We cut plate under contract in halls at our customers' yards, and we build our own machines for it.
We need a rail-running CNC gantry cutter with one plasma torch and two oxy-fuel bevel heads of three torches each, 40 a year.

1. Plasma: cut any outline on plates up to 2.4 m wide and 7.5 m long.
2. Bevel heads: prepare both long edges of a plate 0.6 to 2.4 m wide in one pass, at any angle up to 45 degrees, and its ends after a reset by hand.
3. Flame-cut plate of 6 to 120 mm. Torches must lift 40 mm clear of the thickest plate.
4. Our slatted tables stay. They are 3.2 m wide, with slat tops 160 mm above the floor, and stand between the rails.
5. Travel at 10 m/min along and across the plate, and stop under control from that speed before any end stop.
6. Cut parts true to 1 mm over 2 m.
7. The floor has two concrete strips, 3.8 m between centres, 400 mm wide and 11.5 m long, for M16 anchors. Building columns leave 4.6 m across.
8. The machine gets 220 V single phase and may draw 2.5 kW. The plasma source has its own 380 V, 32 A feed.
9. Supplies hang from an overhead trolley on the left. The machine must pick them up at least 1.6 m above the floor.
10. The hall crane lifts 1.25 t. Everything that travels must go on in one lift.
11. Expect hot spatter, scale on the rails and plates that tip up. A plasma torch that hits one must survive.
12. Gas unions follow EN 560, and oxygen and fuel lines stay in open air. A stop button on each side must cut drives, gas and arc.

The maker is a steel fabricator with a small machine shop. Its mills take 1 m; longer faces go to a slideway grinder. Two fitters assemble.

The designer's answer:

**What the plate asks of the machine**

1. **Reach.** The plate takes 2.4 × 7.5 m of torch travel; with room for lead-ins and a loosely laid plate I allow about 2.7 m on the beam and 8.4 m on the rails. Plate tops lie 166 to 280 mm above the floor, so the tips must work from about 170 to 320 mm.
2. **Loads.** I estimate 1,020 kg travelling, of which 140 kg is the three torch stations. I design for 12 m/min (0.2 m/s). Stopping within the 30 mm between rail switch and buffer takes 0.2² / (2 × 0.03) = 0.67 m/s², or 680 N.

**Keeping a 3.8 m span square**

3. **Both trucks are driven.** With one drive, 680 N acting 1.9 m from the driven rail gives 1,290 N m. Guide rollers 1.3 m apart would have to hold that with 990 N, and any play in them would grow threefold across the gauge.
4. **Plain wheels, separate side rollers.** Flanged wheels need side play. I use four 140 mm plain wheels and let eccentric rollers grip the left rail head. The right truck's smaller rollers leave 1.75 mm each way for gauge error. Hardened scrapers run ahead of wheels and rollers.
5. **A closed box beam**, 4,000 × 400 × 170 mm, of 8 mm plate with a 12 mm front. The stations hang ahead of it and twist it. Leaving off the bottom plate would cut the torsion constant from about 1.2 × 10⁸ to 1.9 × 10⁵ mm⁴. With I about 47 × 10⁶ mm⁴, the stations at mid-span bend it 1,373 × 3,800³ / (48 × 210,000 × 47 × 10⁶) = 0.16 mm.

**Driving through dirt without backlash**

6. **Rack and pinion on both axes.** A 32 mm ball screw for 8.5 m of rail travel, with a 28 mm root, whirls at about 105 rpm even with both ends fixed, while a 32 mm lead would need 375 rpm. The beam takes the same tooth size.
7. **Module 2, 20 teeth, 30:1.** One pinion turn is 126 mm, so 12 m/min asks 2,865 rpm of a 3,000 rpm servo.

| Axis | Needed to stop | Motor | Thrust | Reducer |
|---|---|---|---|---|
| Rails | 680 N in all | 2 × 2.4 N m | 2.4 × 30 × 0.9 / 0.02 = 3.2 kN each | 65 of 110 N m |
| Beam | 140 × 0.2² / (2 × 0.018) = 156 N, within the 18 mm after its switch | 1.27 N m | 1.7 kN | 34 of 44 N m |

   Friction comes on top. The surplus is for scale and stiff wipers; smaller motors remain a possible saving.
8. **Sprung mesh.** Each drive swings on a pivot on the rack's pitch line, so thrust does not turn it. The springs press the pinions in with 1,480 and 820 N. Rated thrust parts the teeth with 3,200 × tan 20° = 1,165 N, and 620 N on the beam. Above about 4 kN a rail pinion begins to back off, and a stop holds it at 2 mm, with 2 mm of tooth still engaged, or 0.25 mm at the right truck's full float. There the spring has lost 4.9 of its 19 mm of compression and gives way at about 3 kN, so the half torque set in point 16 is needed here too.
9. **An outboard bearing on the rail pinions only.** Their teeth sit 82 mm below the 20 mm shaft's shoulder. Overhung, 3,450 N would stress the shaft to 360 MPa, so a bell under the drive carries a needle bearing. The beam pinion overhangs 24 mm, which gives about 110 MPa.

**Three stations, one cross drive**

10. **The bevel heads are towed.** Two more 400 W drives would take the ratings from 2.5 to 3.3 kW. Instead the plasma carriage is bolted to a steel band, 30 × 0.12 mm, and each head clamps to it or parks on the beam. Steel stands spatter better than a polymer belt. On 80 mm pulleys it bends at 206,000 × 0.12 / 80 = 309 MPa; a 0.2 mm band would reach 515 MPa.
11. **Two size 25 profile rails**, 120 mm apart, carry four blocks per station. Their seats and shoulders are ground after welding.

**Holding and tilting the torches**

12. **Lifters.** A 16 × 4 trapezoidal screw holds its load without a brake (lead angle 5.2°, friction angle 5.9° at μ = 0.1), though creep under vibration is to be tested. The 1.2 N m gearmotor gives about 600 N at 250 × 4 = 1,000 mm/min, against some 200 N for a bevel head. The slide runs on two 20 mm rods.
13. **Bevel heads.** A swivel with detents turns 90 degrees each way. Two brass slides run on a 16 mm crossbar, 53 to 153 mm from the middle, and their torches tilt to 55 degrees. The side torches stand about 12 mm ahead of and 11 mm behind the middle one, so the jets do not meet.
14. **Plasma torch.** It floats 10 mm to find the plate and hangs on a magnetic mount that lets go at an estimated 85 N on the tip.

**Gas, power and cables**

15. Regulators stand on the post; hoses run in the open to a distributor, then to three valves and manifolds on each head, two for oxygen and one for fuel. No oxygen or fuel enters beam or cabinet; the plasma source's air hose does run through the beam.
16. Servos 1,900 W, controls 120 W and the lifter supply 480 W make 2.5 kW before losses. So the servo drives are limited to half torque, peaks included, before they first travel: even at 70% efficiency that draws (950 + 600) / 0.7 = 2.2 kW, and each rail pinion keeps 1.6 kN. A fan blows filtered air into the cabinet.
17. Three bought drag chains carry themselves, since the carriage hoods sweep the space a tray would need. The longest free run is 1.68 m, on a chain ordered for 2 m at 1 kg/m.

**Making 40 a year**

- Beam, trucks, post, console: laser-cut or sawn, bent and welded S235 or sheet. No special dies are needed, and tolerances are put in after welding. The axle bores, 1.1 m apart, are beyond the 1 m mills and need a reaming jig.
- Wheels: turned C45, treads induction-hardened and ground. Drive pinions: hobbed 42CrMo4, hardened.
- Lifter blocks: milled aluminium, with the seats that must line up bored in one set-up.
- Slides and torch clamps: milled brass, nickel-plated.
- Manifolds: drilled brass bar, cleaned for oxygen.
- Bought: rails, racks, servos, reducers, guides, chains, torches, valves, controller and plasma source.
- Assembly: 52 / 40 = 1.3 weeks a machine at most for two fitters, to be proved on the first.

**Assembly and service**

1. Level and anchor the sleepers; lay rails, then racks that bridge the rail joints.
2. Set the trucks on the rails, swing in the drives and load their springs.
3. Lower the beam; dowel it and bolt it from below through the hatches.
4. Fit guides, cross rack and blocks; thread the band before its brackets are tightened.
5. Add carriages, the cross drive, bench-built lifters and heads.
6. Add chains, distributor, plasma source, cabinet, post and console; connect and leak-test.

The rail drives come out through the truck hatches. Their pinions reach 4 mm under the rails' heads and their bells 71 mm below the rails' tops, so the gantry cannot be lifted on or off with the drives in mesh. For the lift, two 80 mm rests, which otherwise stand beside each drive on the truck's floor, are screwed into its pivot and keeper holes. The 10 kg drive is set on them and held by its own shoulder screws, with its bell 9 mm above the rail; its spring stays out until the gantry is down. Once its cover, cables and hoses are off, a lifter is held by four screws.

**Check against the brief**

1. Plasma area: met; about 2.71 × 8.44 m between switches, with the bevel heads turned along the rails and parked close together.
2. Bevels: met; heads stand 0.50 to 2.9 m apart and tilt to 55 degrees. For the ends, they are turned 90 degrees and towed close beside the plasma carriage over its 2.71 m. If facing torches stand more than 130 mm out, the operator must space the heads wider.
3. Thickness: the upright tips reach about 152 to 338 mm, 58 mm above the thickest plate. The lowest side torch, set at 30 degrees, still clears it by about 48 mm, so the lift is met; a side torch set more upright must be slid up in its clamp. Cut quality is to be tested.
4. Tables: met; 3.56 m is clear between the sleepers.
5. Speed: met at 12 m/min. The stop within the 18 mm left on the beam and 30 mm on the rails is to be tested.
6. 1 mm over 2 m: to be tested, once the errors of racks, guides and band are summed, with 2 × 0.012 = 0.024 mm of growth per kelvin.
7. Floor: met; the track is 10.25 m long on 240 mm sleepers, and the machine 4.16 m wide. The 0.44 m left between the columns is under ISO 13854's 0.5 m for a body, so the gantry needs contact bumpers.
8. Supply: met by estimate at the half torque that is set, with (950 + 600) / 0.7 = 2.2 kW. Full torque would miss it, as losses come on top of the 2.5 kW of ratings. The true draw with losses is to be tested. The plasma feed gives √3 × 380 × 32 = 21 kVA for 100 A × 120 V = 12 kW.
9. Pick-up: met at about 1.78 m.
10. One lift: missed, for want of lifting eyes. The estimated 1.02 t is within the crane's limit, and the rail drives travel with the gantry on their rests. But slings round the beam would bear on the guides, so before release eyes must be welded on, placed and sized for the gantry's weight and centre of gravity. Still to be worked out are that centre with the stations parked, places for eyes on both sides of it, and a way for the slings past hoods, post and cabinet, with any spreader within the 230 kg that the crane has left. The model does not have the eyes yet.
11. Dirt and crashes: scrapers and covers are fitted; how long they keep the dirt out, and the breakaway force, are to be tested. The torches' bare hoses need spatter sleeves.
12. Gas and stops: met by layout. Distributor and manifold unions are ordered to EN 560; those of regulators, valves and torches must be too. There are no travel brakes, so with its power cut at once the gantry would coast, at worst into the buffers with ½ × 1,020 × 0.2² = 20 J. The stop buttons therefore make the servos brake at once, which at 0.67 m/s² takes 0.2 / 0.67 = 0.3 s, and a delayed safety contact cuts their power after 0.5 s; gas and arc go at once. If the mains or a drive fails, the gantry still coasts, so the rail servos need brakes, or the buffers must be shown to take those 20 J.

The buyer has yet to agree to flames that are lit and height-set by hand, and heads that can only move the same way as the plasma carriage. The chain supplier must confirm the free length.

design.py (build123d, millimetres) builds the pieces and their assembly, and ends with product, the parts list, where each made piece names the folder of its shop programs. Part 1 of 5:

FILE: design.py
"""Rail-running CNC gantry cutting machine with one plasma torch and two oxy-fuel triple-torch bevel heads."""

import math
from types import SimpleNamespace

from build123d import *

# x runs along the beam and y along the rails. Heights are measured from the floor.

# Gearing of both rack drives
MODULE, PINION_TEETH, PRESSURE_ANGLE, BACKLASH = 2, 20, 20, 0.1
TOOTH_PITCH, PINION_R = math.pi * MODULE, MODULE * PINION_TEETH / 2
RACK_SIDE, REDUCTION = 20, 30

# Track: 24 kg/m rail in five lengths a side, each as long as its rack
GAUGE, LONG_TRAVEL, SECTIONS, SECTION_TEETH = 3800, 8500, 5, 319
SECTION = SECTION_TEETH * TOOTH_PITCH
TRACK_HALF = SECTIONS * SECTION / 2
TRACK_MIDDLE = TRACK_HALF - 121 * TOOTH_PITCH
SLEEPER_W, SLEEPER_L, SLEEPER_T, SLEEPER_TOP, CLIP_X, CLIP_H, ANCHOR_X = 240, 110, 15, 20, 58, 20, 100
LEVELLING_SCREWS = [(x, y) for x in (-ANCHOR_X, ANCHOR_X) for y in (-38, 38)]
RAIL_H, RAIL_HEAD, RAIL_WEB, RAIL_FOOT, RAIL_TOE = 107, 51, 11, 92, 8
RAIL_TOP, RACK_Z = SLEEPER_TOP + RAIL_H, 84
WEB_HOLES, WEB_HOLE_PITCH = 8, 250
SECTION_YS, WEB_HOLE_YS = [(k - (SECTIONS - 1) / 2) * SECTION for k in range(SECTIONS)], [(k - (WEB_HOLES - 1) / 2) * WEB_HOLE_PITCH for k in range(WEB_HOLES)]
RACK_SCREW_YS = [middle + y for middle in SECTION_YS for y in WEB_HOLE_YS]
JOINT_YS = [(k - SECTIONS / 2) * SECTION for k in range(1, SECTIONS)]
FISH_T, FISH_Z, FISH_SCREW_YS, FISH_DOWEL_YS = 10, 68, (-95, -25, 25, 95), (-60, 60)
SLEEPER_YS = [max(min(k * SECTION / 3 - TRACK_HALF, TRACK_HALF - SLEEPER_L / 2), SLEEPER_L / 2 - TRACK_HALF) for k in range(3 * SECTIONS + 1)]
STOP_Y, STOP_T, BUFFER_Z = TRACK_HALF + SLEEPER_L / 2 + 2, 12, 152

# Trucks: x points outward from the rail
TRUCK_W, TRUCK_HALF, SIDE_T, DECK_T, COVER_T = 200, 700, 10, 8, 2
TRUCK_Z, NOSE_Z, PAD_Z, PAD_T, SEAT_STOCK = 130, 385, 606, 19.5, 0.5  # seats lose their stock to the grinder after welding
PEDESTAL_FOOT, PEDESTAL_TOP, NOSE_COVER_Z = 425, 245, 215
TRUCK_IN, NOSE_Y = TRUCK_W / 2 - SIDE_T, TRUCK_HALF - COVER_T
WHEEL_D, WHEEL_W, WHEEL_Y, WHEEL_BEARING = 140, 60, 550, (35, 72, 17)  # 6207
AXLE_Z, AXLE_BOLT_R, WHEEL_SEAT = RAIL_TOP + WHEEL_D / 2, 27, WHEEL_BEARING[1] - 0.024  # N7, as the outer ring turns
ROLLER_D, ROLLER_Y, ECCENTRIC, ECCENTRIC_L, ROLLER_WASHER_T, ROLLER_SET = 32, 650, 0.5, 11, 6, 66  # KRE32; degrees off its innermost setting
ROLLER_X = (RAIL_HEAD + ROLLER_D + ECCENTRIC) / 2
FLOATING_ROLLER_D = 30  # KRE30
HATCH_HALF, HATCH_Z = 150, (190, 570)
HATCH_SCREWS = [(y, z) for y in (-HATCH_HALF - 14, HATCH_HALF + 14) for z in (200, 380, 560)]
NOSE_SCREWS = [(x, z) for x in (-78, 78) for z in (NOSE_COVER_Z + 15, NOSE_Z - 23)]
SCRAPER_SCREWS = [(-26, 178), (26, 178)]
END_SWITCH_X, END_SWITCH_YS, END_SWITCH_H, DOG_Z = -74, (632, 662), 22, 97.5
FOOT_BOLTS, FOOT_DOWELS = [(x, y) for x in (-69, -23, 23, 69) for y in (-223, 223)], [(0, -223), (0, 223)]
RATING_PLATE = (135, 100, 1)

# Sprung drives: the origin is on the pinion's axis under the swing plate, and x points away from the rack
# The pivot lies on the rack's pitch line, so that thrust neither lifts the pinion nor digs it in.
# The springs press the pinions in with 1480 N and 820 N; rated thrust parts the teeth with 1165 N and 620 N.
LONG = SimpleNamespace(frame=80, pilot=60, neck=3, circle=70, bolt=6, shaft=20, stick=40, key=6, end_screw=6, gear_l=115,
                       motor_l=135, motor_pilot=70, motor_circle=90, motor_bolt=5, motor_shaft=19, drop=73, face=24, hub=15,
                       plate=25, pin=12, pin_thread=16, pivot=-70, keeper=60, follow=2.25, back_off=5, notch=((-46, 60), (-46, 46)),
                       spring=125, seat=-68.5, coil=22, wire=4, coils=16, fitted=86, free=105, stem_gap=5.5)
CROSS = SimpleNamespace(frame=60, pilot=50, neck=20, circle=70, bolt=5, shaft=16, stick=49, key=5, end_screw=5, gear_l=80,
                        motor_l=99, motor_pilot=50, motor_circle=70, motor_bolt=4, motor_shaft=14, drop=34, face=22, hub=-1,
                        plate=20, pin=10, pin_thread=13, pivot=-44, keeper=42, follow=1, back_off=2, notch=((-31, 37), (-31, 31)),
                        spring=64, seat=-7.5, coil=16, wire=3, coils=9, fitted=40, free=48, stem_gap=2)
KEEPER_X, HUB_D, KEY_RUN_OUT, MOTOR_FLANGE, CUP_T, END_WASHER = 20, 34, 4.5, 8, 4, (22, 3.5)
COLLAR_WALL, COLLAR_DROP, COLLAR_SEAT = 11, 13, 6
PINION_X, FLOOR_T = RAIL_WEB / 2 + RACK_SIDE - MODULE + PINION_R, 15
DRIVE_WALL = TRUCK_IN - PINION_X
REST_H, REST_SPOTS = 80, [(-112, -60), (-112, 60)]  # for a lift the rests go under the swing plate, in the holes of its shoulder screws
NEEDLE, NEEDLE_TOP, END_SCREW_Z = (17, 30, 13), -LONG.drop - 1, -79  # NA4903 under the long pinion's teeth
BELL_D, BELL_BORE, BELL_FLANGE, BELL_LOW = 58, 48, 8, NEEDLE_TOP - NEEDLE[2] - 2
BELL_FLATS = [(-15, (NEEDLE_TOP, -12)), (-20, (BELL_LOW - 1, NEEDLE_TOP))]  # they clear the rail's head and the rack

# Beam
BEAM_HALF, BEAM_Y, BEAM_Z, BEAM_TOP = 2000, 200, 645, 815
FACE_T, BEAM_T, BEAM_BEND, RIB_T, RIB_PITCH = 12, 8, 12, 6, 490
FACE_Y = -BEAM_Y - SEAT_STOCK
FACE_BACK = FACE_Y + FACE_T
GUIDE_ZS, GUIDE_HALF, GUIDE_W, GUIDE_H, BLOCK_H, BLOCK_W, BLOCK_L = (670, 790), 1890, 23, 22, 40, 48, 84  # size 25 profile rail
GUIDE_SCREW_XS = [60 * k for k in range(-31, 32)]
SEAT_ZS, SHOULDER_HALF, SHOULDER = [(z - GUIDE_W / 2, z + GUIDE_W / 2 + 3) for z in GUIDE_ZS], 1795, (4, 7.5)
BAND_Z, BAND_W, BAND_T, PULLEY_D, PULLEY_W, PULLEY_X, PULLEY_Y = 748, 30, 0.12, 80, 34, 1852, -194
BRACKET_X, BRACKET_T, BRACKET_SCREW_X, BRACKET_SCREW_ZS, LUG_X = (1810, 1902, 1938), 16, 1924, (BAND_Z - 15, BAND_Z + 15), (1949, 1969)
TUBE_HALF, TUBE_Y, TUBE_SECTION, TUBE_WALL = 1795, PULLEY_Y + PULLEY_D / 2, (20, 40), 2
CROSS_STOP_X, CROSS_STOP_SCREW_XS, CROSS_STOP_FRONT = (1815, 1875), (1838, 1863), FACE_Y - 58
LIMIT_X, LIMIT_Z = -1780, 708  # it trips about 20 before the left stop
CABLE_WAYS = {"left": ((-150, -30), (-144, -80)), "right": ((30, 150), (-144, -5)), "source": ((1100, 1200), (70, 130))}
PLATE_Y = -BEAM_Y - BLOCK_H
CROSS_PINION_Y, CROSS_TEETH = PLATE_Y + DRIVE_WALL, 580
CROSS_RACK_Y, CROSS_RACK_L = CROSS_PINION_Y + PINION_R - MODULE + RACK_SIDE, CROSS_TEETH * TOOTH_PITCH
CROSS_RACK_XS, RACK_HOLE = [(k - 5.5) * 320 for k in range(12)], 8

# Drag chains: lane, hand, and where the bend stands
# The stops in their side bands carry the upper run, from the bend to the carriage; its camber is drawn straight
CHAIN_W, CHAIN_H, CHAIN_WALL, CHAIN_R, CHAIN_PITCH, CHAIN_START, CHAIN_END, CHAIN_BOLT = 65, 50, 7.5, 105, 54, 160, 20, 28
CHAIN_PIN_D, CHAIN_PIN_Y, ANCHOR_T = 15, (CHAIN_W - CHAIN_WALL) / 2, 3.5
CHAIN_BOLT_Y, CHAIN_CABLE_Y = 17.5, 21.5  # the end screws and the outermost cables, from the lane's middle
RUNWAY_T, RUNWAY_L, RUNWAY_XS = 10, 1820, (90, 640, 1190, 1740)
GUARD_X, GUARD_H, GUARD_SCREW_XS = (-10, 108), RUNWAY_T + CHAIN_H, (10, 70)
CHAIN_Z = BEAM_TOP + RUNWAY_T + CHAIN_H / 2
CHAINS = {"straight": (-112, -1, 1390), "head 1": (-37, 1, 1395), "head 2": (-112, 1, 1635)}  # head 1's bend stands behind head 2

# Carriages
STATION_X = {"straight": -770, "head 1": 825, "head 2": 1325}
CARRIAGE_W, CARRIAGE_T, CARRIAGE_Z, BLOCK_X, BLOCK_HOLES = 150, 15, (640, 1028), 43, 35
LIFTER_Y = PLATE_Y - CARRIAGE_T
EDGE_Y = PLATE_Y - CARRIAGE_T / 2
BLOCK_SCREWS = [(x + a, z + b) for x in (-BLOCK_X, BLOCK_X) for z in GUIDE_ZS for a in (-BLOCK_HOLES / 2, BLOCK_HOLES / 2) for b in (-BLOCK_HOLES / 2, BLOCK_HOLES / 2)]
SHELF_Z, SHELF_T, SHELF_SCREW_XS = 851, 12, (-58, 58)
HOOD_T, HOOD_Z, HOOD_TOP, HOOD_SCREW_ZS = 4, 895, CHAIN_Z + 2 * CHAIN_R - CHAIN_H / 2, (910, 1010)
CLAMP_W, CLAMP_Y, CLAMP_Z, CLAMP_SCREW_ZS, PARK_LOCK_Z = 32, (-256, -224), (712, 764), (739, 757), 720
BAND_Y, BAND_GAP, BAND_PLAY = PULLEY_Y - PULLEY_D / 2, 5, 0.4
GRIP_X, GRIP_T, GRIP_Z, GRIP_SCREW_ZS = (12, CLAMP_W), 8, (BAND_Z - 29, BAND_Z + 29), (BAND_Z - 21, BAND_Z + 21)
# Buffers hold a bevel head clear of its neighbours and of the truck: in its detents it reaches 251 to the left and 273 to the right
BUMPER_D, BUMPER_L, BUMPER_Z, HEAD_ROD, STOP_ROD = 20, 20, 700, 110, 200
FLAP_L, FLAP_W, FLAP_H, FLAP_PIVOT, FLAP_FOLD, HINGE_L = 285, 12, 14, 15, 87, 26
RIDER_X, RIDER_Y, RIDER_Z, RIDER_SCREW_ZS = 38, (-259, -240), (647, 688), (663.5, 676.5)  # it trips about 18 before the buffer
STATION_PITCHES = (CARRIAGE_W + HEAD_ROD + BUMPER_L, CARRIAGE_W + CLAMP_W + HINGE_L)  # the second with the buffer arm folded
PARK_LEFT, PARK_RIGHT = BUMPER_L + CARRIAGE_W / 2 - CROSS_STOP_X[0], CROSS_STOP_X[0] - STOP_ROD - BUMPER_L - CARRIAGE_W / 2
JOG_BOX_Y, JOG_BOX_Z = -38, 985

# Lifters
LIFTER_W, LIFTER_Z, LIFTER_TOP, LIFTER_FRONT, FACET, BACK_T = 150, 613, 1043, -376, 50, 10
LIFT_UP, LIFT_DOWN, STOP_COLLAR = 10, 190, (40, 15)
FOOT_T, CAP_T, ROD_SEAT, ROD_D, ROD_X, SCREW_Y, RAM_Y, RAM_D = 26, 12, 8, 20, 46, -299, -345, 30
FOOT_TOP, CAP_Z, BLOCK_Y = LIFTER_Z + FOOT_T, LIFTER_TOP - CAP_T, LIFTER_Y - BACK_T
SLIDE_Z, SLIDE_H, BUSHING_L, RAM_SEAT, RAM_PIN_X, LEAD = 847, 84, 80, 40, 10, 4
RAM_BUSH, RAM_WIPER = (34, 15), (40, 5)
LIFTER_SCREWS = [(x, z) for x in (-26, 26) for z in (720, 975)]
LIFTER_DOWELS = [(0, z) for z in sorted({z for _, z in LIFTER_SCREWS})]
END_BLOCK_DOWELS = [(side * x, z) for x, z in ((43, LIFTER_Z + 9), (30, CAP_Z + CAP_T / 2)) for side in (-1, 1)]
END_BLOCK_SCREWS = [(x, z) for x in (-62, -24, 24, 62) for z in (LIFTER_Z + 9, CAP_Z + CAP_T / 2) if abs(x) > 30 or z < CAP_Z]
LIFT_SWITCH_X, LIFT_SWITCH_ZS = 61, (664, 934)
LIFT_CABLE_X = LIFT_SWITCH_X - 4
COVER_SCREWS = [(-310, LIFTER_Z + 9), (-310, CAP_Z + CAP_T / 2)]
RETAINER_R, NUT_BOLT_R, GEARMOTOR_R, COUPLING_Z = 20, 17.5, 17.5, (994, 1026)
COUPLING_SCREWS, COLLAR_ZS = [(8, -3.5, COUPLING_Z[0] + 7), (8, -3.5, COUPLING_Z[1] - 7)], (SLIDE_Z - LIFT_DOWN - STOP_COLLAR[1], SLIDE_Z + SLIDE_H + LIFT_UP)
SIDE_CABLE_Y, SIDE_CLIP_Z = -318, 700
RING_Y, RING_T, RING_SCREWS = -336, 6, [(-12, -360), (12, -360)]
LEAD_RING, HOSE_RING = (1175, 98, 46), (1225, 104, 66)  # height, outside, hole
MANIFOLD_XS, MANIFOLD_Y, MANIFOLD_SECTION, GALLERY_Z = (-56, -10, 36), (-252, -150), (25, 30), 19
OUTLET_YS, VALVE_Y, MANIFOLD_SCREW_YS, NIPPLE_L = (-234, -216, -198), -170, (-225, -184), 28

# Torches and bevel heads
TORCH_Y, TIP_Z, BARREL_D, SHORT_D, TORCH_TOP, SHORT_L = -445, 335, 32, 25, 835, 245
HOLDER_W, HOLDER_Z, SLIT = 46, (421, 471), 2
FLOAT_TRAVEL, FLOAT_LUG, FLOAT_Y, RAM_FLATS, MOUNT_SCREW_ZS = 10, 6, (-398, -372), 24, (436, 466)
BREAKAWAY_T, BREAKAWAY_SEATS, BREAKAWAY_SCREWS = 6, [(-14, 430), (14, 430), (0, 462)], [(-14, 452), (14, 452)]
HUB_W, HUB_Z, HUB_LUG, JOURNAL_D, BUSH_D, BUSH_L, HUB_LOCK_Z, DETENT_Z = 66, (505, 579), 30, 25, 30, 20, 550, 532
HUB_BACK, INDEX_T, INDEX_PIN_R, INDEX_SCREW_X, INDEX_RANGE = 28, 5, 21, 7, 90
BUSH_FLANGE, KNOB_D = (33, 2), 32
BAR_SIDE, BAR_WAY, BAR_Y, BAR_Z, BAR_TEETH, BAR_STOP = 16, 16.16, -388, 522, 117, 177
ADJUST_MODULE, ADJUST_TEETH = 1, 17
ADJUST_R, BAR_HALF = ADJUST_MODULE * ADJUST_TEETH / 2, BAR_TEETH * math.pi * ADJUST_MODULE / 2
ADJUST_Y = BAR_Y + BAR_SIDE / 2 - ADJUST_MODULE + ADJUST_R
SADDLE_W, SADDLE_Y, SADDLE_Z, STAGGER, SEGMENT_SCREWS = 40, (-403, -359), (498, 542), 23, [(-12, 505), (12, 505)]
SEGMENT_T, PIVOT_Z, LOCK_R, TILT_RANGE, CLAMP_OFFSET = 6, 420, 26, 55, 25
# Each side torch: hand, offset, tilt, tip from the pivot, lead along the cut
SIDES = {"leading": (-1, 140, 52, 135, STAGGER), "trailing": (1, 98, 30, 108, 0)}
INLET_R = 9
# Each torch's three hoses bow forward from the ring, with slack for the whole lift: the corners of their course, and the heights of their ties
SPRAY = {("head 1", "middle"): [(-70, -590, 0), (-70, -590, 1020), (0, TORCH_Y, 930)], ("head 2", "middle"): [(-70, -590, 0), (-70, -590, 1020), (0, TORCH_Y, 930)],
         ("head 1", "leading"): [(-75, -660, 0), (-145, -750, 920), (-175, -670, 670)], ("head 1", "trailing"): [(-55, -600, 0), (-55, -690, 1060), (25, -690, 785), (270, -440, 610)],
         ("head 2", "leading"): [(-55, -620, 0), (-10, -690, 1080), (-30, -700, 885), (-100, -660, 710)], ("head 2", "trailing"): [(-55, -560, 0), (-40, -650, 1125), (95, -650, 810), (362, -433, 595)]}
TIE_ZS = {("head 1", "leading"): [830], ("head 2", "leading"): [1020, 815], ("head 2", "trailing"): [1060, 870]}

# Gas distributor at mid-beam
DISTRIBUTOR_X, DISTRIBUTOR_L, DISTRIBUTOR_BARS, DISTRIBUTOR_PORTS = -135, 160, [(72, 978), (30, 938)], (30, 60, 90, 120)
DISTRIBUTOR_SCREWS, BAR_SCREWS = [(DISTRIBUTOR_X - 35, y) for y in (30, 72)], [(-8, -10), (8, 10)]

# Post and gas panel
POST_X, POST_Y, POST_SIDE, POST_WALL, POST_TOP, ARM_END, LID_T = -1715, -10, 70, 4, 1825, -2145, 3
POST_FOOT, POST_BOLTS = (150, 100, 12), [(x, y) for x in (-56, 56) for y in (-30, 30)]
STAY_SIDE, STAY_WALL, STAY_ZS, PANEL_X, GAUGE_X, REGULATOR_ZS, GAUGE_RISE = 40, 2, (1330, 1704), (-1643, -1520), -1585, (1554, 1399), 77
PANEL_Y, ARM_Z = POST_Y - STAY_SIDE / 2, POST_TOP - LID_T - POST_SIDE / 2
EYE_Z, EYE_R, EYE_LEG, EYE_D = 1612, 16, 26, 6
# Glands in the back of the arm (x from the post, height, lane inside) and clips for the gas hoses
INLETS = {"380 V": (-395, 11, -17), "work": (-365, -11, -17), "220 V": (-335, 11, -1), "air": (-305, -11, -1)}
HOSE_CLIP_XS, HOSE_CLIP_Z, HOSE_CLIP_T, HOSE_PITCH = (-225, -100), 1690, 16, 20

# Console: turned toward the operator on its column
COLUMN_Y, COLUMN_D, COLUMN_WALL, COLUMN_FLANGE, COLUMN_BOLT = -600, 80, 4, (130, 130, 8), 50
CONSOLE_TURN, CONSOLE_W, CONSOLE_Z, CONSOLE_TOP, CONSOLE_FLOOR = 30, 320, 870, 1445, 4
DESK_Y, CONSOLE_FACE, CONSOLE_BACK, DESK_Z = -90, 80, 200, (940, 1020)
DESK_SLOPE = math.degrees(math.atan2(DESK_Z[1] - DESK_Z[0], CONSOLE_FACE - DESK_Y))
BEZEL_W, BEZEL_Z, SCREEN_W, SCREEN_Z = 306, (1032, 1432), 282, (1198, 1418)
BEZEL_SCREWS = [(x, z) for x in (-147, 147) for z in (BEZEL_Z[0] + 8, BEZEL_Z[1] - 8)]
BACK_SCREWS = [(x, z) for x in (-120, 120) for z in (CONSOLE_Z + 22, CONSOLE_TOP - 16)]
KEYS = [(-85 + 18 * i, 1138 - 19 * j) for i in range(3) for j in range(6)] + [(-10 + 18 * i, 1138 - 19 * j) for i in range(4) for j in range(2)] + \
       [(44, 1085), (44, 1052)] + [(80, 1138 - 19 * j) for j in range(3)]
BUTTON_XS, STOP_BUTTON_X, DISPLAY_SCREW_X, DISPLAY_Y = (-110, -60, -10), 105, 70, 125

# Cabinet
CABINET_X, CABINET_Y, CABINET_TOP, CABINET_LIP = (-1940, -1005), (55, 285), 1205, 22
CHASSIS_Y, CHASSIS_T, CABINET_SLOT = 88, 3, ((-1800, -1490), (128, 160))
CABINET_BOLTS = [(x, 108) for x in (-1885, -1610, -1335, -1060)]
SLOT_Y = sum(CABINET_SLOT[1]) / 2
ENTRIES = [(CABINET_SLOT[0][0] + 14 + 14 * (k // 2), SLOT_Y + (7 if k % 2 else -7), d) for k, d in enumerate([8] * 2 + [7] + [6] * 6 + [5] * 6 + [4] * 13)] + \
          [(CABINET_SLOT[0][1] - 16 - 22 * k, SLOT_Y, d) for k, d in enumerate((10, 14, 14, 10))]  # a hole for each cable
VENT_X, VENT_Z, FAN_YZ = (-1915, -1650), (1085, 1152), (190, 1060)
SERVO_XS, SERVO_Z, DIN_Z, DIN_X, DIN_SCREW_XS = (-1860, -1775, -1690), (905, 1055), 1105, (-1600, -1080), (-1590, -1340, -1090)
SOCKET_ZS = [SERVO_Z[0] + 21 + 36 * k for k in range(4)]
BOARD_XS, BOARD_Z, BOARD_SIZE, BOARD_HOLES, STANDOFF = (-1495, -1330, -1165), 945, (150, 90, 1.6), [(x, y) for x in (-70, 70) for y in (-40, 40)], 10
BOARD_PLUGS = {"motor": (-57, 36), "sensors": (-27, 36), "valve 1": (2, 36), "valve 2": (20, 36), "valve 3": (38, 36), "start": (56, 36), "supply": (-57, -36), "control": (22, -36)}
FILTER_X, ISOLATOR_X, ISOLATOR_ZS = -1610, -1045, (840, 970)
FEED_X, FEED_Z, FEED_HOLE, FAN_FILTER_T = ISOLATOR_X - 15, sum(ISOLATOR_ZS) / 2, 40, 10
LID_SCREW_YS, LID_SCREW_ZS = (95, 240), (850, 1160)
FRONT_SCREWS = [(x, sum(VENT_Z) / 2) for x in (VENT_X[0] + 9, VENT_X[1] - 9)] + [(ISOLATOR_X, z) for z in ISOLATOR_ZS]
FRONT_COVER, HAND_HOLE = ((-1635, -1095), (850, 1180)), ((-1565, -1165), (895, 1135))
FRONT_COVER_SCREWS = [(x, z) for x in (-1585, -1145) for z in (880, 1150)]
DRIVE_SCREWS = [(x, z) for x in (*SERVO_XS, FILTER_X) for z in (SERVO_Z[0] - 8, SERVO_Z[1] + 8)]
EARTH_STUDS = {"chassis": (-1110, CHASSIS_Y - CHASSIS_T, 860), "shell": (-1021, CABINET_Y[0], 930), "lid": (-1110, CABINET_Y[1], 930)}

# Plasma source on the beam's right end
SOURCE_X, SOURCE_Y, SOURCE_TOP = (1240, 1730), (20, 280), 1250
SOURCE_SOCKETS = {"380 V": (58, 875), "work": (150, 875), "air": (58, 925), "control": (150, 925)}
SOURCE_BOLTS = [(x, y) for x in (SOURCE_X[0] - 22, SOURCE_X[1] + 16) for y in (40, 160)]

# ISO metric threads: pitch and clearance hole
PITCH = {3: 0.5, 4: 0.7, 5: 0.8, 6: 1, 8: 1.25, 10: 1.5, 12: 1.75, 16: 2}
CLEAR = {3: 3.4, 4: 4.5, 5: 5.5, 6: 6.6, 8: 9, 10: 11, 12: 13.5, 16: 17.5}
HEAD = {3: 5.5, 4: 7, 5: 8.5, 6: 10, 8: 13, 10: 16, 12: 18, 16: 24}
WAY = {"+X": Vector(1, 0, 0), "-X": Vector(-1, 0, 0), "+Y": Vector(0, 1, 0), "-Y": Vector(0, -1, 0), "+Z": Vector(0, 0, 1), "-Z": Vector(0, 0, -1)}
CLINCH_HOLE = 5.4  # for an M4 self-clinching nut
PIN_GRIP = 0.02  # the reamer for a pressed pin is this much under size
PIN_PLAY = 0.02  # and that for a locating pin this much over
LEAD_IN = 0.5  # the chamfer at the mouth of each fit
CUT = Mode.SUBTRACT
HOLE_TABLE = []  # the holes and threads of the piece that is being built


# ---------------------------------------------------------------- features

def at(point, way="+Z"):
    """A place at the point whose z axis looks along the way."""
    return Plane(point, z_dir=WAY.get(way, way)).location


def both(size):
    return -size, size


def around(radius, count=4, first=45, centre=(0, 0)):
    return [(centre[0] + radius * math.cos(math.radians(first + 360 * k / count)), centre[1] + radius * math.sin(math.radians(first + 360 * k / count))) for k in range(count)]


def block(x, y, z, mode=Mode.ADD):
    with Locations((sum(x) / 2, sum(y) / 2, sum(z) / 2)):
        Box(abs(x[1] - x[0]), abs(y[1] - y[0]), abs(z[1] - z[0]), mode=mode)


def rounds(points, way, d, length, mode=Mode.ADD):
    with Locations(*[at(p, way) for p in points]):
        Cylinder(d / 2, length, align=(Align.CENTER, Align.CENTER, Align.MIN), mode=mode)


def profile(plane, corners):
    """A sketch through the corners; a third number is the radius of that corner."""
    with BuildSketch() as sketch:
        area = sum(a[0] * b[1] - a[1] * b[0] for a, b in zip(corners, corners[1:] + corners[:1]))
        Polygon(*[c[:2] for c in (corners if area > 0 else corners[::-1])], align=None)
        for u, v, radius in (c for c in corners if len(c) > 2 and c[2]):
            fillet(sketch.vertices().sort_by_distance((u, v, 0))[0], radius)
    return plane * sketch.sketch


def window(u, v, radius=0):
    return [(u[0], v[0], radius), (u[1], v[0], radius), (u[1], v[1], radius), (u[0], v[1], radius)]


def prism(axis, span, corners, mode=Mode.ADD):
    """Extrudes corners given in (y, z), (x, z) or (x, y) over a span of X, Y or Z."""
    plane = {"X": Plane.YZ.offset(min(span)), "Y": Plane.XZ.offset(-max(span)), "Z": Plane.XY.offset(min(span))}[axis]
    extrude(profile(plane, corners), abs(span[1] - span[0]), dir=plane.z_dir, mode=mode)


def slot(a, b, width):
    """The corners of a round-ended slot between two centres."""
    along = (Vector(*b) - Vector(*a)).normalized() * (width / 2)
    across = Vector(-along.Y, along.X)
    return [(p.X, p.Y, width / 2 - 0.01) for p in (Vector(*a) - along - across, Vector(*b) + along - across, Vector(*b) + along + across, Vector(*a) - along + across)]


def fold(path, thickness, radius):
    """The section of a folded sheet that lies to the left of the path, with its inside bend radius."""
    points = [Vector(*p) for p in path]
    ways = [(b - a).normalized() for a, b in zip(points, points[1:])]
    near, far = [], []
    for p, a, b in zip(points, ways[:1] + ways, ways + ways[-1:]):
        q, turn = p + Vector(-a.Y - b.Y, a.X + b.X) * (thickness / (1 + a.dot(b))), a.cross(b).Z
        bent = abs(turn) > 1e-6
        near.append((p.X, p.Y, bent * (radius + thickness * (turn > 0))))
        far.append((q.X, q.Y, bent * (radius + thickness * (turn < 0))))
    return near + far[::-1]


def turned(corners, place=Location(), mode=Mode.ADD):
    """Revolves (radius, height) corners about the z axis of the place."""
    revolve(place * profile(Plane.XZ, corners), Axis.Z.located(place), mode=mode)


def sleeve(bore, outside, length, edge=0.3):
    r, R = bore / 2, outside / 2
    return [(r, 0), (R - edge, 0), (R, edge), (R, length - edge), (R - edge, length), (r, length)]


def lead_in(points, way, d):
    with Locations(*[at(p, way) for p in points]):
        Cone(d / 2 + LEAD_IN, d / 2 - LEAD_IN, 2 * LEAD_IN, align=(Align.CENTER, Align.CENTER, Align.MIN), mode=CUT)
    HOLE_TABLE.extend(dict(at=Vector(p), way=Vector(WAY.get(way, way)), d=d, depth=LEAD_IN, kind="lead") for p in points)


def holes(points, way, d, depth, kind="drill", lead=True, **more):
    """Holes that enter at the points. kind: drill, flat (drilled with a flat floor), ream, bore (a seat with a flat floor) or tap. Fits get a lead-in."""
    rounds(points, way, d, depth, CUT)
    HOLE_TABLE.extend(dict(at=Vector(p), way=Vector(WAY.get(way, way)), d=d, depth=depth, kind=kind, **more) for p in points)
    if lead and kind in ("ream", "bore"):
        lead_in(points, way, d)


def tapped(points, way, size, depth, blind=False, pitch=None):
    pitch = pitch or PITCH[size]
    holes(points, way, size, depth, "tap", pitch=pitch, blind=blind)
    if blind:
        rounds(points, way, size - pitch, depth + 2 * pitch, CUT)


def counterbored(points, way, size, depth, sink=None):
    """For ISO 4762 heads."""
    holes(points, way, CLEAR[size], depth, counterbore=(HEAD[size] + 1, sink or size + 0.5))
    rounds(points, way, HEAD[size] + 1, sink or size + 0.5, CUT)


def countersunk(points, way, size, depth):
    """For ISO 10642 heads."""
    holes(points, way, CLEAR[size], depth, countersink=2.24 * size + 0.2)
    with Locations(*[at(p, way) for p in points]):
        Cone(1.12 * size + 0.1, 0, 1.12 * size + 0.1, align=(Align.CENTER, Align.CENTER, Align.MIN), mode=CUT)


def stud(point, way, size, length, pitch=None):
    """A male thread, plain at its major diameter."""
    rounds([point], way, size, length)
    HOLE_TABLE.append(dict(at=Vector(point), way=WAY[way], d=size, depth=length, kind="stud", pitch=pitch or PITCH[size]))


def hexagon(across, centre=(0, 0)):
    return around(across / math.sqrt(3), 6, 0, centre)


def involute(module, teeth, backlash):
    """The sketch of a spur gear with one tooth on +x."""
    pitch_r, angle = module * teeth / 2, math.radians(PRESSURE_ANGLE)
    base, root, tip = pitch_r * math.cos(angle), pitch_r - 1.25 * module, pitch_r + module
    half = lambda r: (math.pi * module / 2 - backlash) / (2 * pitch_r) + math.tan(angle) - angle - math.tan(math.acos(min(base / r, 1))) + math.acos(min(base / r, 1))
    polar = lambda r, a: (r * math.cos(a), r * math.sin(a))
    radii = [base + (tip - base) * (k / 4) ** 1.5 for k in range(5)]
    with BuildSketch() as sketch:
        with BuildLine():
            for a in (2 * math.pi * k / teeth for k in range(teeth)):
                for side in (-1, 1):
                    Line(polar(root, a + side * half(root)), polar(base, a + side * half(base)))
                    Spline([polar(r, a + side * half(r)) for r in radii])
                ThreePointArc(polar(tip, a - half(tip)), polar(tip, a), polar(tip, a + half(tip)))
                ThreePointArc(polar(root, a + half(root)), polar(root, a + math.pi / teeth), polar(root, a + 2 * math.pi / teeth - half(root)))
        make_face()
    return sketch.sketch


def rack_outline(module, teeth, height, half_length):
    """Corners (along, up) of a rack with its back on 0 and a tooth gap half a pitch beyond each end tooth."""
    pitch, slope, root = math.pi * module, math.tan(math.radians(PRESSURE_ANGLE)), height - 2.25 * module
    top, foot = pitch / 4 - module * slope, pitch / 4 + 1.25 * module * slope
    corners = [p for k in range(teeth) for c in [(k - (teeth - 1) / 2) * pitch] for p in ((c - foot, root), (c - top, height), (c + top, height), (c + foot, root))]
    return [(-half_length, 0), (-half_length, root), *corners, (half_length, root), (half_length, 0)]


# ---------------------------------------------------------------- standard parts

def make_cap_screw(size, length):
    with BuildPart() as screw:
        r = HEAD[size] / 2
        turned([(0, -length), (size / 2 - 0.4, -length), (size / 2, 0.4 - length), (size / 2, 0), (r, 0), (r, 0.9 * size), (r - 0.1 * size, size), (0, size)])
        prism("Z", (0.45 * size, size), hexagon(0.8 * size), CUT)
    return screw.part


def make_button_screw(size, length):
    with BuildPart() as screw:
        r, h = {4: 3.8, 5: 4.75, 6: 5.25}[size], 0.55 * size
        turned([(0, -length), (size / 2, -length), (size / 2, 0), (r, 0), (r, 0.15 * h), (0.8 * r, 0.65 * h), (0.45 * r, h), (0, h)])
        prism("Z", (0.3 * h, h), hexagon(0.6 * size), CUT)
    return screw.part


def make_countersunk_screw(size, length):
    with BuildPart() as screw:
        turned([(0, -length), (size / 2, -length), (size / 2, -0.62 * size), (1.12 * size, 0), (0, 0)])
        prism("Z", (-0.4 * size, 0), hexagon(0.62 * size), CUT)
    return screw.part


def make_set_screw(size, length):
    with BuildPart() as screw:
        rounds([(0, 0, 0)], "-Z", size, length)
        prism("Z", (-0.4 * min(size, length), 0), hexagon(size / 2), CUT)
    return screw.part


def make_thin_nut(size):
    with BuildPart() as nut:
        prism("Z", (0, size / 2), hexagon(1.5 * size))
        rounds([(0, 0, 0)], "+Z", size, size / 2, CUT)
    return nut.part


def make_lock_nut(size):
    with BuildPart() as nut:
        across, metal, height = {4: (7, 3.2, 5), 5: (8, 4.7, 6.2), 8: (13, 6.8, 9.2)}[size]
        prism("Z", (0, metal), hexagon(across))
        rounds([(0, 0, 0)], "+Z", 0.9 * across, height)
        rounds([(0, 0, 0)], "+Z", size, height, CUT)
    return nut.part


def make_clinch_nut():
    with BuildPart() as nut:
        turned([(2, -0.9), (CLINCH_HOLE / 2, -0.9), (CLINCH_HOLE / 2, 0), (3.95, 0), (3.95, 2), (2, 2)])
    return nut.part


def make_dowel(d, length):
    with BuildPart() as pin:
        turned(sleeve(0, d, length, 0.5))
    return pin.part


def make_ring(bore, outside, width):
    with BuildPart() as ring:
        turned(sleeve(bore, outside, width, 0.1))
    return ring.part


def make_shoulder_screw(d, length, thread):
    with BuildPart() as screw:
        head, top = {8: 13, 10: 16, 12: 18}[d] / 2, length + {8: 5.5, 10: 7, 12: 9}[d]
        turned([(0, 0), (d / 2, 0), (d / 2, length + 0.1), (head, length + 0.1), (head, top), (0, top)])
        stud((0, 0, 0), "-Z", d - 2, thread)
        prism("Z", (top - 0.4 * d, top), hexagon(d / 2), CUT)
    return screw.part


def make_star_screw(size, length, across):
    with BuildPart() as knob:
        turned([(0, 0), (size, 0), (size, 0.25 * across), (across / 2, 0.35 * across), (across / 2, 0.6 * across), (0.4 * across, 0.65 * across), (0, 0.65 * across)])
        rounds([(x, y, 0.2 * across) for x, y in around(0.56 * across, 6)], "+Z", 0.3 * across, across, CUT)
        stud((0, 0, 0), "-Z", size, length)
    return knob.part


def make_buffer(d, length, size, thread):
    with BuildPart() as buffer:
        turned([(0, 0), (d / 2, 0), (d / 2, length, d / 8), (0, length)])
        stud((0, 0, 0), "-Z", size, thread)
    return buffer.part


def make_standoff(across, length, size, thread):
    with BuildPart() as standoff:
        prism("Z", (0, length), hexagon(across))
        stud((0, 0, 0), "-Z", size, thread)
        tapped([(0, 0, length)], "-Z", size, thread + 2)
    return standoff.part


def make_grommet(hole, wall, lip=2.5):
    with BuildPart() as grommet:
        r = hole / 2
        turned([(r - lip, 2), (r + 2.5, 2), (r + 2.5, 0), (r, 0), (r, -wall), (r + 0.5, -wall), (r - 0.5, -wall - 2.5), (r - lip, -wall - 2.5)])
    return grommet.part


def edge_trim(way, wall):
    (left, right), (front, back) = way
    for grow, span, mode in ((4, (0, 2), Mode.ADD), (0, (-wall, 0), Mode.ADD), (0.5, (-wall - 2, -wall), Mode.ADD), (-2, (-wall - 2, 2), CUT)):
        prism("Z", span, window((left - grow, right + grow), (front - grow, back + grow), 10 + grow), mode)


def make_edge_trim(way, wall):
    with BuildPart() as trim:
        edge_trim(way, wall)
    return trim.part


def make_cable_entry():
    with BuildPart() as seal:  # it parts along its rows, takes the cables with their plugs on, and closes round each
        edge_trim(CABINET_SLOT, BEAM_T + COVER_T)
        prism("Z", (-2, 2), window(*CABINET_SLOT, 10))
        for d in {d for _, _, d in ENTRIES}:
            rounds([(x, y, -2) for x, y, size in ENTRIES if size == d], "+Z", d, 4, CUT)
    return seal.part


def make_cable_clip():
    with BuildPart() as clip:
        block((0, 1), both(9.5), both(9.5))
        prism("Z", both(3), window((0, 7), both(4), 1))
        rounds([(3, 0, -10)], "+Z", 4, 20, CUT)
    return clip.part


def make_cable_tie():
    with BuildPart() as tie:  # drawn round three hoses, its tail cut off
        r = INLET_R + 5
        turned(window((r, r + 1.3), both(2.4)))
        block((r + 0.5, r + 6), both(4), both(3.5))
    return tie.part


def make_cable_gland():
    with BuildPart() as gland:
        stud((0, 0, 0), "-Z", 20, 6, 1.5)
        prism("Z", (0, 5), hexagon(24))
        turned([(0, 5), (11.5, 5), (11.5, 24, 4), (0, 24)])
        rounds([(0, 0, -6)], "+Z", 14.1, 30, CUT)
    return gland.part


# ---------------------------------------------------------------- track

def make_floor_rail():
    with BuildPart() as rail:
        half = [(RAIL_FOOT / 2, 0), (RAIL_FOOT / 2, RAIL_TOE), (32, RAIL_TOE), (RAIL_WEB / 2, 17, 6), (RAIL_WEB / 2, 78, 2), (RAIL_HEAD / 2, 83), (RAIL_HEAD / 2, RAIL_H, 2)]
        prism("Y", both(SECTION / 2 - 0.1), half + [(-c[0], *c[1:]) for c in half[::-1]])
        holes([(-RAIL_WEB / 2, y, RACK_Z - SLEEPER_TOP) for y in WEB_HOLE_YS], "+X", CLEAR[6], RAIL_WEB)
        screw_holes, dowel_holes = ([(-RAIL_WEB / 2, y - math.copysign(SECTION / 2, y), FISH_Z - SLEEPER_TOP) for y in ys] for ys in (FISH_SCREW_YS, FISH_DOWEL_YS))
        tapped(screw_holes, "+X", 10, RAIL_WEB)
        holes(dowel_holes, "+X", 10 - PIN_GRIP, RAIL_WEB, "ream")
    return rail.part


def make_fishplate():
    with BuildPart() as plate:  # its dowels are reamed with the two lengths lined up, and keep their heads flush
        block((-FISH_T, 0), both(115), both(20))
        holes([(-FISH_T, y, 0) for y in FISH_SCREW_YS], "+X", CLEAR[10], FISH_T)
        holes([(-FISH_T, y, 0) for y in FISH_DOWEL_YS], "+X", 10 + PIN_PLAY, FISH_T, "ream")
    return plate.part


def make_long_rack():
    with BuildPart() as rack:  # butted lengths, each bridging a joint of the rail, drawn as one
        prism("Z", both(RACK_SIDE / 2), [(up, along) for along, up in rack_outline(MODULE, SECTIONS * SECTION_TEETH, RACK_SIDE, TRACK_HALF)])
        tapped([(0, y, 0) for y in RACK_SCREW_YS], "+X", 6, 10.5, True)
    return rack.part


def make_sleeper():
    with BuildPart() as sleeper:  # it is levelled on its four screws, then anchored and grouted
        prism("Z", (SLEEPER_TOP - SLEEPER_T, SLEEPER_TOP), window(both(SLEEPER_W / 2), both(SLEEPER_L / 2), 6))
        tapped([(x, y, SLEEPER_TOP) for x, y in [(x, 0) for x in both(CLIP_X)] + LEVELLING_SCREWS], "-Z", 12, SLEEPER_T)
        holes([(x, 0, SLEEPER_TOP) for x in both(ANCHOR_X)], "-Z", CLEAR[16], SLEEPER_T)  # for the foundation's M16 anchors
    return sleeper.part


def make_rail_clip():
    with BuildPart() as clip:  # it bridges from its heel to the rail's foot; tapped along its slanted slot, it moves the rail 3 each way
        toe = RAIL_FOOT / 2 - CLIP_X
        prism("Y", both(30), [(toe, 2), (16, 2), (16, 0), (24, 0), (24, CLIP_H, 4), (toe - 12, CLIP_H, 6), (toe - 12, RAIL_TOE), (toe, RAIL_TOE)])
        prism("Z", (0, CLIP_H), slot((-3, -10), (3, 10), CLEAR[12]), CUT)
    return clip.part


def make_end_stop():
    with BuildPart() as stop:
        prism("X", both(85), fold([(-SLEEPER_L / 2, BUFFER_Z + 20), (-SLEEPER_L / 2, SLEEPER_TOP), (SLEEPER_L / 2, SLEEPER_TOP)], STOP_T, 20))
        for side in both(1):
            prism("Y", (-SLEEPER_L, 0), [(side * 22, BUFFER_Z + 21), (side * 22, RAIL_TOP, 6), (side * 90, RAIL_TOP), (side * 90, BUFFER_Z + 21)], CUT)
        holes([(x, 0, SLEEPER_TOP + STOP_T) for x in both(CLIP_X)], "-Z", CLEAR[12], STOP_T)
        tapped([(0, -SLEEPER_L / 2, BUFFER_Z), (END_SWITCH_X, -SLEEPER_L / 2, DOG_Z)], "+Y", 8, STOP_T)
    return stop.part


# ---------------------------------------------------------------- trucks

def truck_side(x):
    half = [(NOSE_Y, TRUCK_Z), (NOSE_Y, NOSE_Z), (PEDESTAL_FOOT, NOSE_Z, 12), (PEDESTAL_TOP, PAD_Z)]
    prism("X", (x, x + SIDE_T), half + [(-c[0], *c[1:]) for c in half[::-1]])
    holes([(x + SIDE_T, y, AXLE_Z) for y in both(WHEEL_Y)], "-X", WHEEL_BEARING[0] + 0.03, SIDE_T, "ream")


def make_truck_inner_side():
    with BuildPart() as side:
        truck_side(-TRUCK_W / 2)
    return side.part


def make_truck_outer_side():
    with BuildPart() as side:
        truck_side(TRUCK_IN)
        prism("X", (TRUCK_IN, TRUCK_W / 2), window(both(HATCH_HALF), HATCH_Z, 15), CUT)
        tapped([(TRUCK_W / 2, y, z) for y, z in HATCH_SCREWS + [p for y in both(WHEEL_Y) for p in around(AXLE_BOLT_R, 3, 90, (y, AXLE_Z))]], "-X", 6, SIDE_T)
        tapped([(TRUCK_W / 2, LONG.spring, TRUCK_Z + FLOOR_T + LONG.plate / 2)], "-X", 10, SIDE_T)
    return side.part


def deck():
    prism("X", both(TRUCK_IN), fold([(NOSE_Y, NOSE_Z), (PEDESTAL_FOOT, NOSE_Z), (PEDESTAL_TOP, PAD_Z)], DECK_T, 12))


def make_truck_deck():
    with BuildPart() as plate:
        deck()
    return plate.part


def make_console_deck():
    with BuildPart() as plate:
        deck()
        holes([(0, -COLUMN_Y, NOSE_Z)], "-Z", 60, DECK_T)
        tapped([(x, y - COLUMN_Y, NOSE_Z) for x in both(COLUMN_BOLT) for y in both(COLUMN_BOLT)], "-Z", 8, DECK_T)
    return plate.part


def make_truck_nose():
    with BuildPart() as nose:
        prism("X", both(TRUCK_IN), fold([(612, TRUCK_Z), (NOSE_Y, TRUCK_Z), (NOSE_Y, NOSE_Z - DECK_T)], DECK_T, 12))
        prism("Y", (NOSE_Y - DECK_T, NOSE_Y), window(both(62), (NOSE_COVER_Z + 12, NOSE_Z - 30), 10), CUT)
        tapped([(x, NOSE_Y, z) for x, z in NOSE_SCREWS + SCRAPER_SCREWS], "-Y", 6, DECK_T)
        holes([(x, ROLLER_Y, TRUCK_Z) for x in both(ROLLER_X)], "+Z", 15.05, DECK_T, "ream")  # eccentric collar of a KRE32 cam follower
        tapped([(END_SWITCH_X, y, TRUCK_Z) for y in END_SWITCH_YS], "+Z", 4, DECK_T)
    return nose.part


def make_truck_pad():
    with BuildPart() as pad:  # its top is ground after welding
        prism("Z", (PAD_Z, PAD_Z + PAD_T), window(both(TRUCK_W / 2), both(PEDESTAL_TOP), 2))
        prism("Z", (PAD_Z, PAD_Z + PAD_T), window(both(70), both(120), 15), CUT)
        holes([(x, y, PAD_Z + PAD_T) for x, y in FOOT_BOLTS], "-Z", CLEAR[12], PAD_T)  # the bolts go in from below, through the hatch
        holes([(x, y, PAD_Z + PAD_T) for x, y in FOOT_DOWELS], "-Z", 10 - PIN_GRIP, PAD_T, "ream")
    return pad.part


def drive_seat(drive, top, thickness):
    """The notch and screw holes that a swing plate needs in its shelf."""
    prism("Z", (top - thickness, top), window(*drive.notch, 6), CUT)
    tapped([(x, y, top) for x, y in swing_pins(drive)], "-Z", drive.pin - 2, thickness)


def make_truck_floor():
    with BuildPart() as floor:
        prism("Z", (-FLOOR_T, 0), window((-TRUCK_IN - PINION_X, DRIVE_WALL), both(150)))
        drive_seat(LONG, 0, FLOOR_T)
        tapped([(x, y, 0) for x, y in REST_SPOTS], "-Z", 10, FLOOR_T)
    return floor.part


def make_nose_cover():
    with BuildPart() as cover:
        prism("Y", (NOSE_Y, TRUCK_HALF), window(both(TRUCK_W / 2), (NOSE_COVER_Z, NOSE_Z), 2))
        holes([(x, TRUCK_HALF, z) for x, z in NOSE_SCREWS], "-Y", CLEAR[6], COVER_T)
    return cover.part


def make_rail_scraper():
    with BuildPart() as scraper:
        prism("Y", (NOSE_Y, NOSE_Y + 3), window(both(38), (RAIL_TOP - 14, 194), 2))
        prism("Y", (NOSE_Y, NOSE_Y + 3), window(both(RAIL_HEAD / 2 + 3), (RAIL_TOP - 20, RAIL_TOP + 0.5), 2), CUT)
        for x, z in SCRAPER_SCREWS:
            prism("Y", (NOSE_Y, NOSE_Y + 3), slot((x, z), (x, z + 4), CLEAR[6]), CUT)
    return scraper.part


def make_hatch_cover():
    with BuildPart() as cover:
        span = (TRUCK_W / 2, TRUCK_W / 2 + COVER_T)
        prism("X", span, window(both(HATCH_HALF + 26), (HATCH_Z[0] - 12, HATCH_Z[1] + 12), 10))
        holes([(span[1], y, z) for y, z in HATCH_SCREWS], "-X", CLEAR[6], COVER_T)
        for k in range(6):
            prism("X", span, slot((-80, 400 + 18 * k), (80, 400 + 18 * k), 6), CUT)
    return cover.part


def make_rating_plate():
    with BuildPart() as plate:
        prism("Z", (0, RATING_PLATE[2]), window(both(RATING_PLATE[0] / 2), both(RATING_PLATE[1] / 2), 3))
    return plate.part


def make_wheel():
    with BuildPart() as wheel:
        seat, h, r = WHEEL_SEAT / 2, WHEEL_W / 2, WHEEL_D / 2
        half = [(seat - 4, h - WHEEL_BEARING[2]), (seat, h - WHEEL_BEARING[2]), (seat, h - 1), (seat + 1, h), (r - 2, h), (r, h - 2)]
        turned(half + [(a, -b) for a, b in half[::-1]])
    return wheel.part


def make_wheel_axle():
    with BuildPart() as axle:
        r, h = WHEEL_BEARING[0] / 2, TRUCK_W / 2
        turned([(0, -h - 2), (r - 1, -h - 2), (r, -h - 1), (r, h), (35, h), (35, h + 5), (34, h + 6), (0, h + 6)])
        holes([(x, y, h + 6) for x, y in around(AXLE_BOLT_R, 3, 0)], "-Z", CLEAR[6], 6)
    return axle.part


def make_axle_spacer():
    with BuildPart() as spacer:
        turned(sleeve(WHEEL_BEARING[0] + 0.2, 44, TRUCK_IN - WHEEL_W / 2 - 0.4, 0.5))
    return spacer.part


def make_bearing_spacer():
    with BuildPart() as spacer:
        turned(sleeve(WHEEL_BEARING[0] + 0.2, 44, WHEEL_W - 2 * WHEEL_BEARING[2], 0.5))
    return spacer.part


def make_roller_stud():
    with BuildPart() as pin:
        turned([(0, -15), (11, -15), (11, -14.1), (8, -14.1), (8, -0.9), (11, -0.9), (11, 0), (0, 0)], Pos(ECCENTRIC, 0))
        rounds([(0, 0, 0)], "+Z", 15, ECCENTRIC_L)
        stud((0, 0, ECCENTRIC_L), "+Z", 12, 14, 1.5)
    return pin.part


def make_end_switch():
    with BuildPart() as switch:  # it looks down, and runs over the end stop's dog 30 before the buffer
        low = TRUCK_Z - END_SWITCH_H
        prism("Z", (low, TRUCK_Z), window((END_SWITCH_X - 10, END_SWITCH_X + 10), (END_SWITCH_YS[0] - 8, NOSE_Y), 3))
        counterbored([(END_SWITCH_X, y, low) for y in END_SWITCH_YS], "+Z", 4, END_SWITCH_H)
    return switch.part


# ---------------------------------------------------------------- sprung rack drives

def swing_pins(drive):
    """The pivot, and the keeper that holds the plate down."""
    return [(-PINION_R, drive.pivot), (KEEPER_X, drive.keeper)]

def swing_plate(drive):
    with BuildPart() as plate:
        w, edge, reach = drive.frame / 2 + 1, drive.seat + 8, drive.spring + drive.coil / 2 + 3
        back = min(drive.seat - 14, -w)
        prism("Z", (0, drive.plate), [(-w, drive.pivot - 14, 10), (6, drive.pivot - 14, 10), (w, -w - 4, 10), (w, drive.keeper + 12, 8), (edge, drive.spring - drive.coil / 2 - 2, 9),
                                      (edge, reach, 2), (back, reach, 10), *[(back, drive.spring - 30, 20), (-w, 0, 20)] * (back < -w)])
        holes([(0, 0, drive.plate)], "-Z", drive.pilot + 0.03, drive.plate, "bore")
        if drive is LONG:
            lead_in([(0, 0, 0)], "+Z", drive.pilot + 0.03)
        holes([(x, y, drive.plate) for x, y in around(drive.circle / 2)], "-Z", CLEAR[drive.bolt], drive.plate)
        pivot, keeper = (Vector(*p) for p in swing_pins(drive))
        holes([(pivot.X, pivot.Y, drive.plate)], "-Z", drive.pin + 0.05, drive.plate, "ream")
        ends = [pivot + (keeper - pivot).rotate(Axis.Z, math.degrees(travel / drive.pivot)) for travel in (drive.follow, -drive.back_off)]
        prism("Z", (0, drive.plate), slot(*[(p.X, p.Y) for p in ends], drive.pin + 0.5), CUT)  # the plate is free to follow the rack
        holes([(edge + 6, drive.spring, drive.plate / 2)], "-X", drive.coil + 0.5, edge + 6 - drive.seat, "flat")
    return plate.part


def make_long_swing_plate():
    return swing_plate(LONG)


def make_cross_swing_plate():
    return swing_plate(CROSS)


def pinion(drive, floor, run_out=0):
    extrude(Plane.XY.offset(-drive.drop) * involute(MODULE, PINION_TEETH, BACKLASH), drive.face)
    turned([(0, drive.face - drive.drop), (HUB_D / 2, drive.face - drive.drop), (HUB_D / 2, drive.hub - 1), (HUB_D / 2 - 1, drive.hub), (0, drive.hub)])
    r = drive.shaft / 2 + 0.01
    turned([(0, floor), (r, floor), (r, drive.hub - LEAD_IN), (r + LEAD_IN, drive.hub), (0, drive.hub)], mode=CUT)
    block((0, drive.shaft / 2 + drive.key / 2 - 0.2), both(drive.key / 2 + 0.01), (floor + run_out, drive.hub), CUT)  # DIN 6885 keyway


def make_long_pinion():
    with BuildPart() as gear:  # the end screw draws the floor of its bore against the shaft; its journal runs in the bell
        floor, r, low = LONG.plate - LONG.stick, NEEDLE[0] / 2 + 0.005, NEEDLE_TOP - NEEDLE[2]
        pinion(LONG, floor, KEY_RUN_OUT)
        turned([(0, low), (r - LEAD_IN, low), (r, low + LEAD_IN), (r, NEEDLE_TOP), (r + 2, NEEDLE_TOP), (r + 2, -LONG.drop), (0, -LONG.drop)])
        holes([(HUB_D / 2, 0, floor + KEY_RUN_OUT)], "-X", 8, HUB_D / 2 - 9)  # the keyway's run-out
        rounds([(0, 0, low)], "+Z", CLEAR[LONG.end_screw], floor - low, CUT)
        rounds([(0, 0, low)], "+Z", HEAD[LONG.end_screw] + 1, END_SCREW_Z - low, CUT)
    return gear.part


def make_cross_pinion():
    with BuildPart() as gear:  # the end washer draws it against the shaft's shoulder
        pinion(CROSS, -CROSS.drop)
        rounds([(0, 0, -CROSS.drop)], "+Z", END_WASHER[0] + 0.5, END_WASHER[1] + 0.5, CUT)
    return gear.part


def make_end_washer():
    with BuildPart() as washer:
        turned(sleeve(0, *END_WASHER))
        countersunk([(0, 0, END_WASHER[1])], "-Z", CROSS.end_screw, END_WASHER[1])
    return washer.part


def make_pinion_bell():
    with BuildPart() as bell:  # it carries the needle bearing, in line with the reducer through the swing plate's bore
        r, inner, spigot, seat, floor = BELL_D / 2, BELL_BORE / 2, LONG.pilot / 2 - 0.01, NEEDLE[1] / 2 + 0.01, NEEDLE_TOP - NEEDLE[2]
        turned([(seat - 2, BELL_LOW), (r - 0.5, BELL_LOW), (r, BELL_LOW + 0.5), (r, -BELL_FLANGE), (LONG.frame / 2, -BELL_FLANGE), (LONG.frame / 2, 0), (spigot, 0), (spigot, 10 - LEAD_IN),
                (spigot - LEAD_IN, 10), (inner + 0.5, 10), (inner, 9.5), (inner, NEEDLE_TOP), (seat + LEAD_IN, NEEDLE_TOP), (seat, NEEDLE_TOP - LEAD_IN), (seat, floor), (seat - 2, floor)])
        for x, span in BELL_FLATS:
            block((-r - 1, x), both(r), span, CUT)
        holes([(x, y, 0) for x, y in around(LONG.circle / 2)], "-Z", CLEAR[LONG.bolt], BELL_FLANGE)
    return bell.part


def collar_screw(drive):
    return (drive.motor_shaft + COLLAR_WALL) / 2, -COLLAR_SEAT, drive.plate + drive.gear_l - COLLAR_DROP


def clamping_screws(points, size, reach):
    """Holes for screws along +y, across a slit on y = 0."""
    for x, y, z in points:
        rounds([(x, y, z)], "-Y", HEAD[size] + 0.5, reach, CUT)
        holes([(x, y, z)], "+Y", CLEAR[size], -y)
        tapped([(x, 0.5, z)], "+Y", size, reach)


def make_reducer_case(drive):
    with BuildPart() as case:
        face, h = drive.plate, drive.frame / 2
        top = face + drive.gear_l
        turned([(0, face - drive.neck), (drive.pilot / 2, face - drive.neck), (drive.pilot / 2, face), (h, face), (h, top - 30), (0, top - 30)])
        if drive.circle > drive.frame:
            prism("Z", (face, face + 16), window(both(h + 1), both(h + 1), 5))
        prism("Z", (top - 30, top), window(both(h), both(h), 5))
        rounds([(0, 0, 0)], "+Z", drive.shaft + 4.1, top, CUT)
        rounds([(0, 0, face + 8)], "+Z", drive.frame - 28, top - face - 50, CUT)
        rounds([(0, 0, top)], "-Z", drive.motor_shaft + 10.1, 43, CUT)
        rounds([(0, 0, top)], "-Z", drive.motor_shaft + 2 * COLLAR_WALL + 6, COLLAR_DROP + 9, CUT)
        rounds([collar_screw(drive)], "-Y", 10, drive.frame, CUT)  # the key's way to the clamping screw
        rounds([(0, 0, top)], "-Z", drive.motor_pilot + 0.03, 4, CUT)
        tapped([(x, y, face) for x, y in around(drive.circle / 2)], "+Z", drive.bolt, 14, True)
        tapped([(x, y, top) for x, y in around(drive.motor_circle / 2)], "-Z", drive.motor_bolt, 12, True)
    return case.part


def make_reducer_output(drive):
    with BuildPart() as shaft:
        r, low, shoulder, carrier, top = drive.shaft / 2, drive.plate - drive.stick, drive.plate - drive.neck - 1, drive.frame / 2 - 14.05, drive.plate + drive.gear_l - 42.05
        turned([(0, low), (r - 0.5, low), (r, low + 0.5), (r, shoulder), (r + 2, shoulder), (r + 2, drive.plate + 8.05), (carrier, drive.plate + 8.05), (carrier, top), (0, top)])
        block((0, r + drive.key / 2 - 0.5), both(drive.key / 2), (low + 3, drive.hub - 1))
        tapped([(0, 0, low)], "+Z", drive.end_screw, 3 * drive.end_screw, True)
    return shaft.part


def make_reducer_input(drive):
    with BuildPart() as hub:
        top, r = drive.plate + drive.gear_l - 5, drive.motor_shaft / 2
        turned([(0, top - 36.9), (r + 5, top - 36.9), (r + 5, top - 16), (r + COLLAR_WALL, top - 16), (r + COLLAR_WALL, top), (r, top), (r, top - 27), (0, top - 27)])
        block((0, r + COLLAR_WALL), both(0.5), (top - 27, top), CUT)
        clamping_screws([collar_screw(drive)], 5, 16)
    return hub.part


def make_servo_case(drive):
    with BuildPart() as case:
        z, h, c = drive.plate + drive.gear_l, drive.frame / 2, drive.frame / 4 + 3
        prism("Z", (z, z + MOTOR_FLANGE), window(both(h), both(h), 5))
        prism("Z", (z + MOTOR_FLANGE, z + drive.motor_l - 24), [(h, h - c), (h - c, h), (c - h, h), (-h, h - c), (-h, c - h), (c - h, -h), (h - c, -h), (h, c - h)])
        turned([(0, z - 3), (drive.motor_pilot / 2, z - 3), (drive.motor_pilot / 2, z + 1), (h - 4, z + 1), (h - 4, z + drive.motor_l, 4), (0, z + drive.motor_l)])
        block(both(9), (h - 6, h + 12), (z + 18, z + 36))  # power socket
        block(both(7), (h - 6, h + 12), (z + 42, z + 56))  # encoder socket
        rounds([(0, 0, z - 3)], "+Z", drive.motor_shaft + 0.1, drive.motor_l - 20, CUT)
        rounds([(0, 0, z + 14)], "+Z", h + 1, drive.motor_l - 52, CUT)
        holes([(x, y, z) for x, y in around(drive.motor_circle / 2)], "+Z", CLEAR[drive.motor_bolt], MOTOR_FLANGE)
    return case.part


def make_servo_rotor(drive):
    with BuildPart() as rotor:
        z = drive.plate + drive.gear_l
        rounds([(0, 0, z - 30)], "+Z", drive.motor_shaft, drive.motor_l + 6)
        rounds([(0, 0, z + 14.1)], "+Z", drive.frame / 2, drive.motor_l - 52.2)
    return rotor.part


def mesh_spring(drive):
    with BuildPart() as spring:
        turned(window((drive.coil / 2 - drive.wire, drive.coil / 2), (0, drive.fitted)))
    return spring.part


def make_long_mesh_spring():
    return mesh_spring(LONG)


def make_mesh_spring():
    return mesh_spring(CROSS)


def spring_cup(drive):
    with BuildPart() as cup:  # its stem stops the swing plate before the teeth can ride out of mesh
        r, rim, tip = drive.coil / 2 - drive.wire - 0.25, drive.coil / 2, drive.stem_gap - drive.fitted
        turned([(0, tip), (r - 0.5, tip), (r, tip + 0.5), (r, 0), (rim, 0), (rim, CUP_T - 0.5), (rim - 0.5, CUP_T), (0, CUP_T)])
    return cup.part


def make_long_spring_cup():
    return spring_cup(LONG)


def make_spring_cup():
    return spring_cup(CROSS)
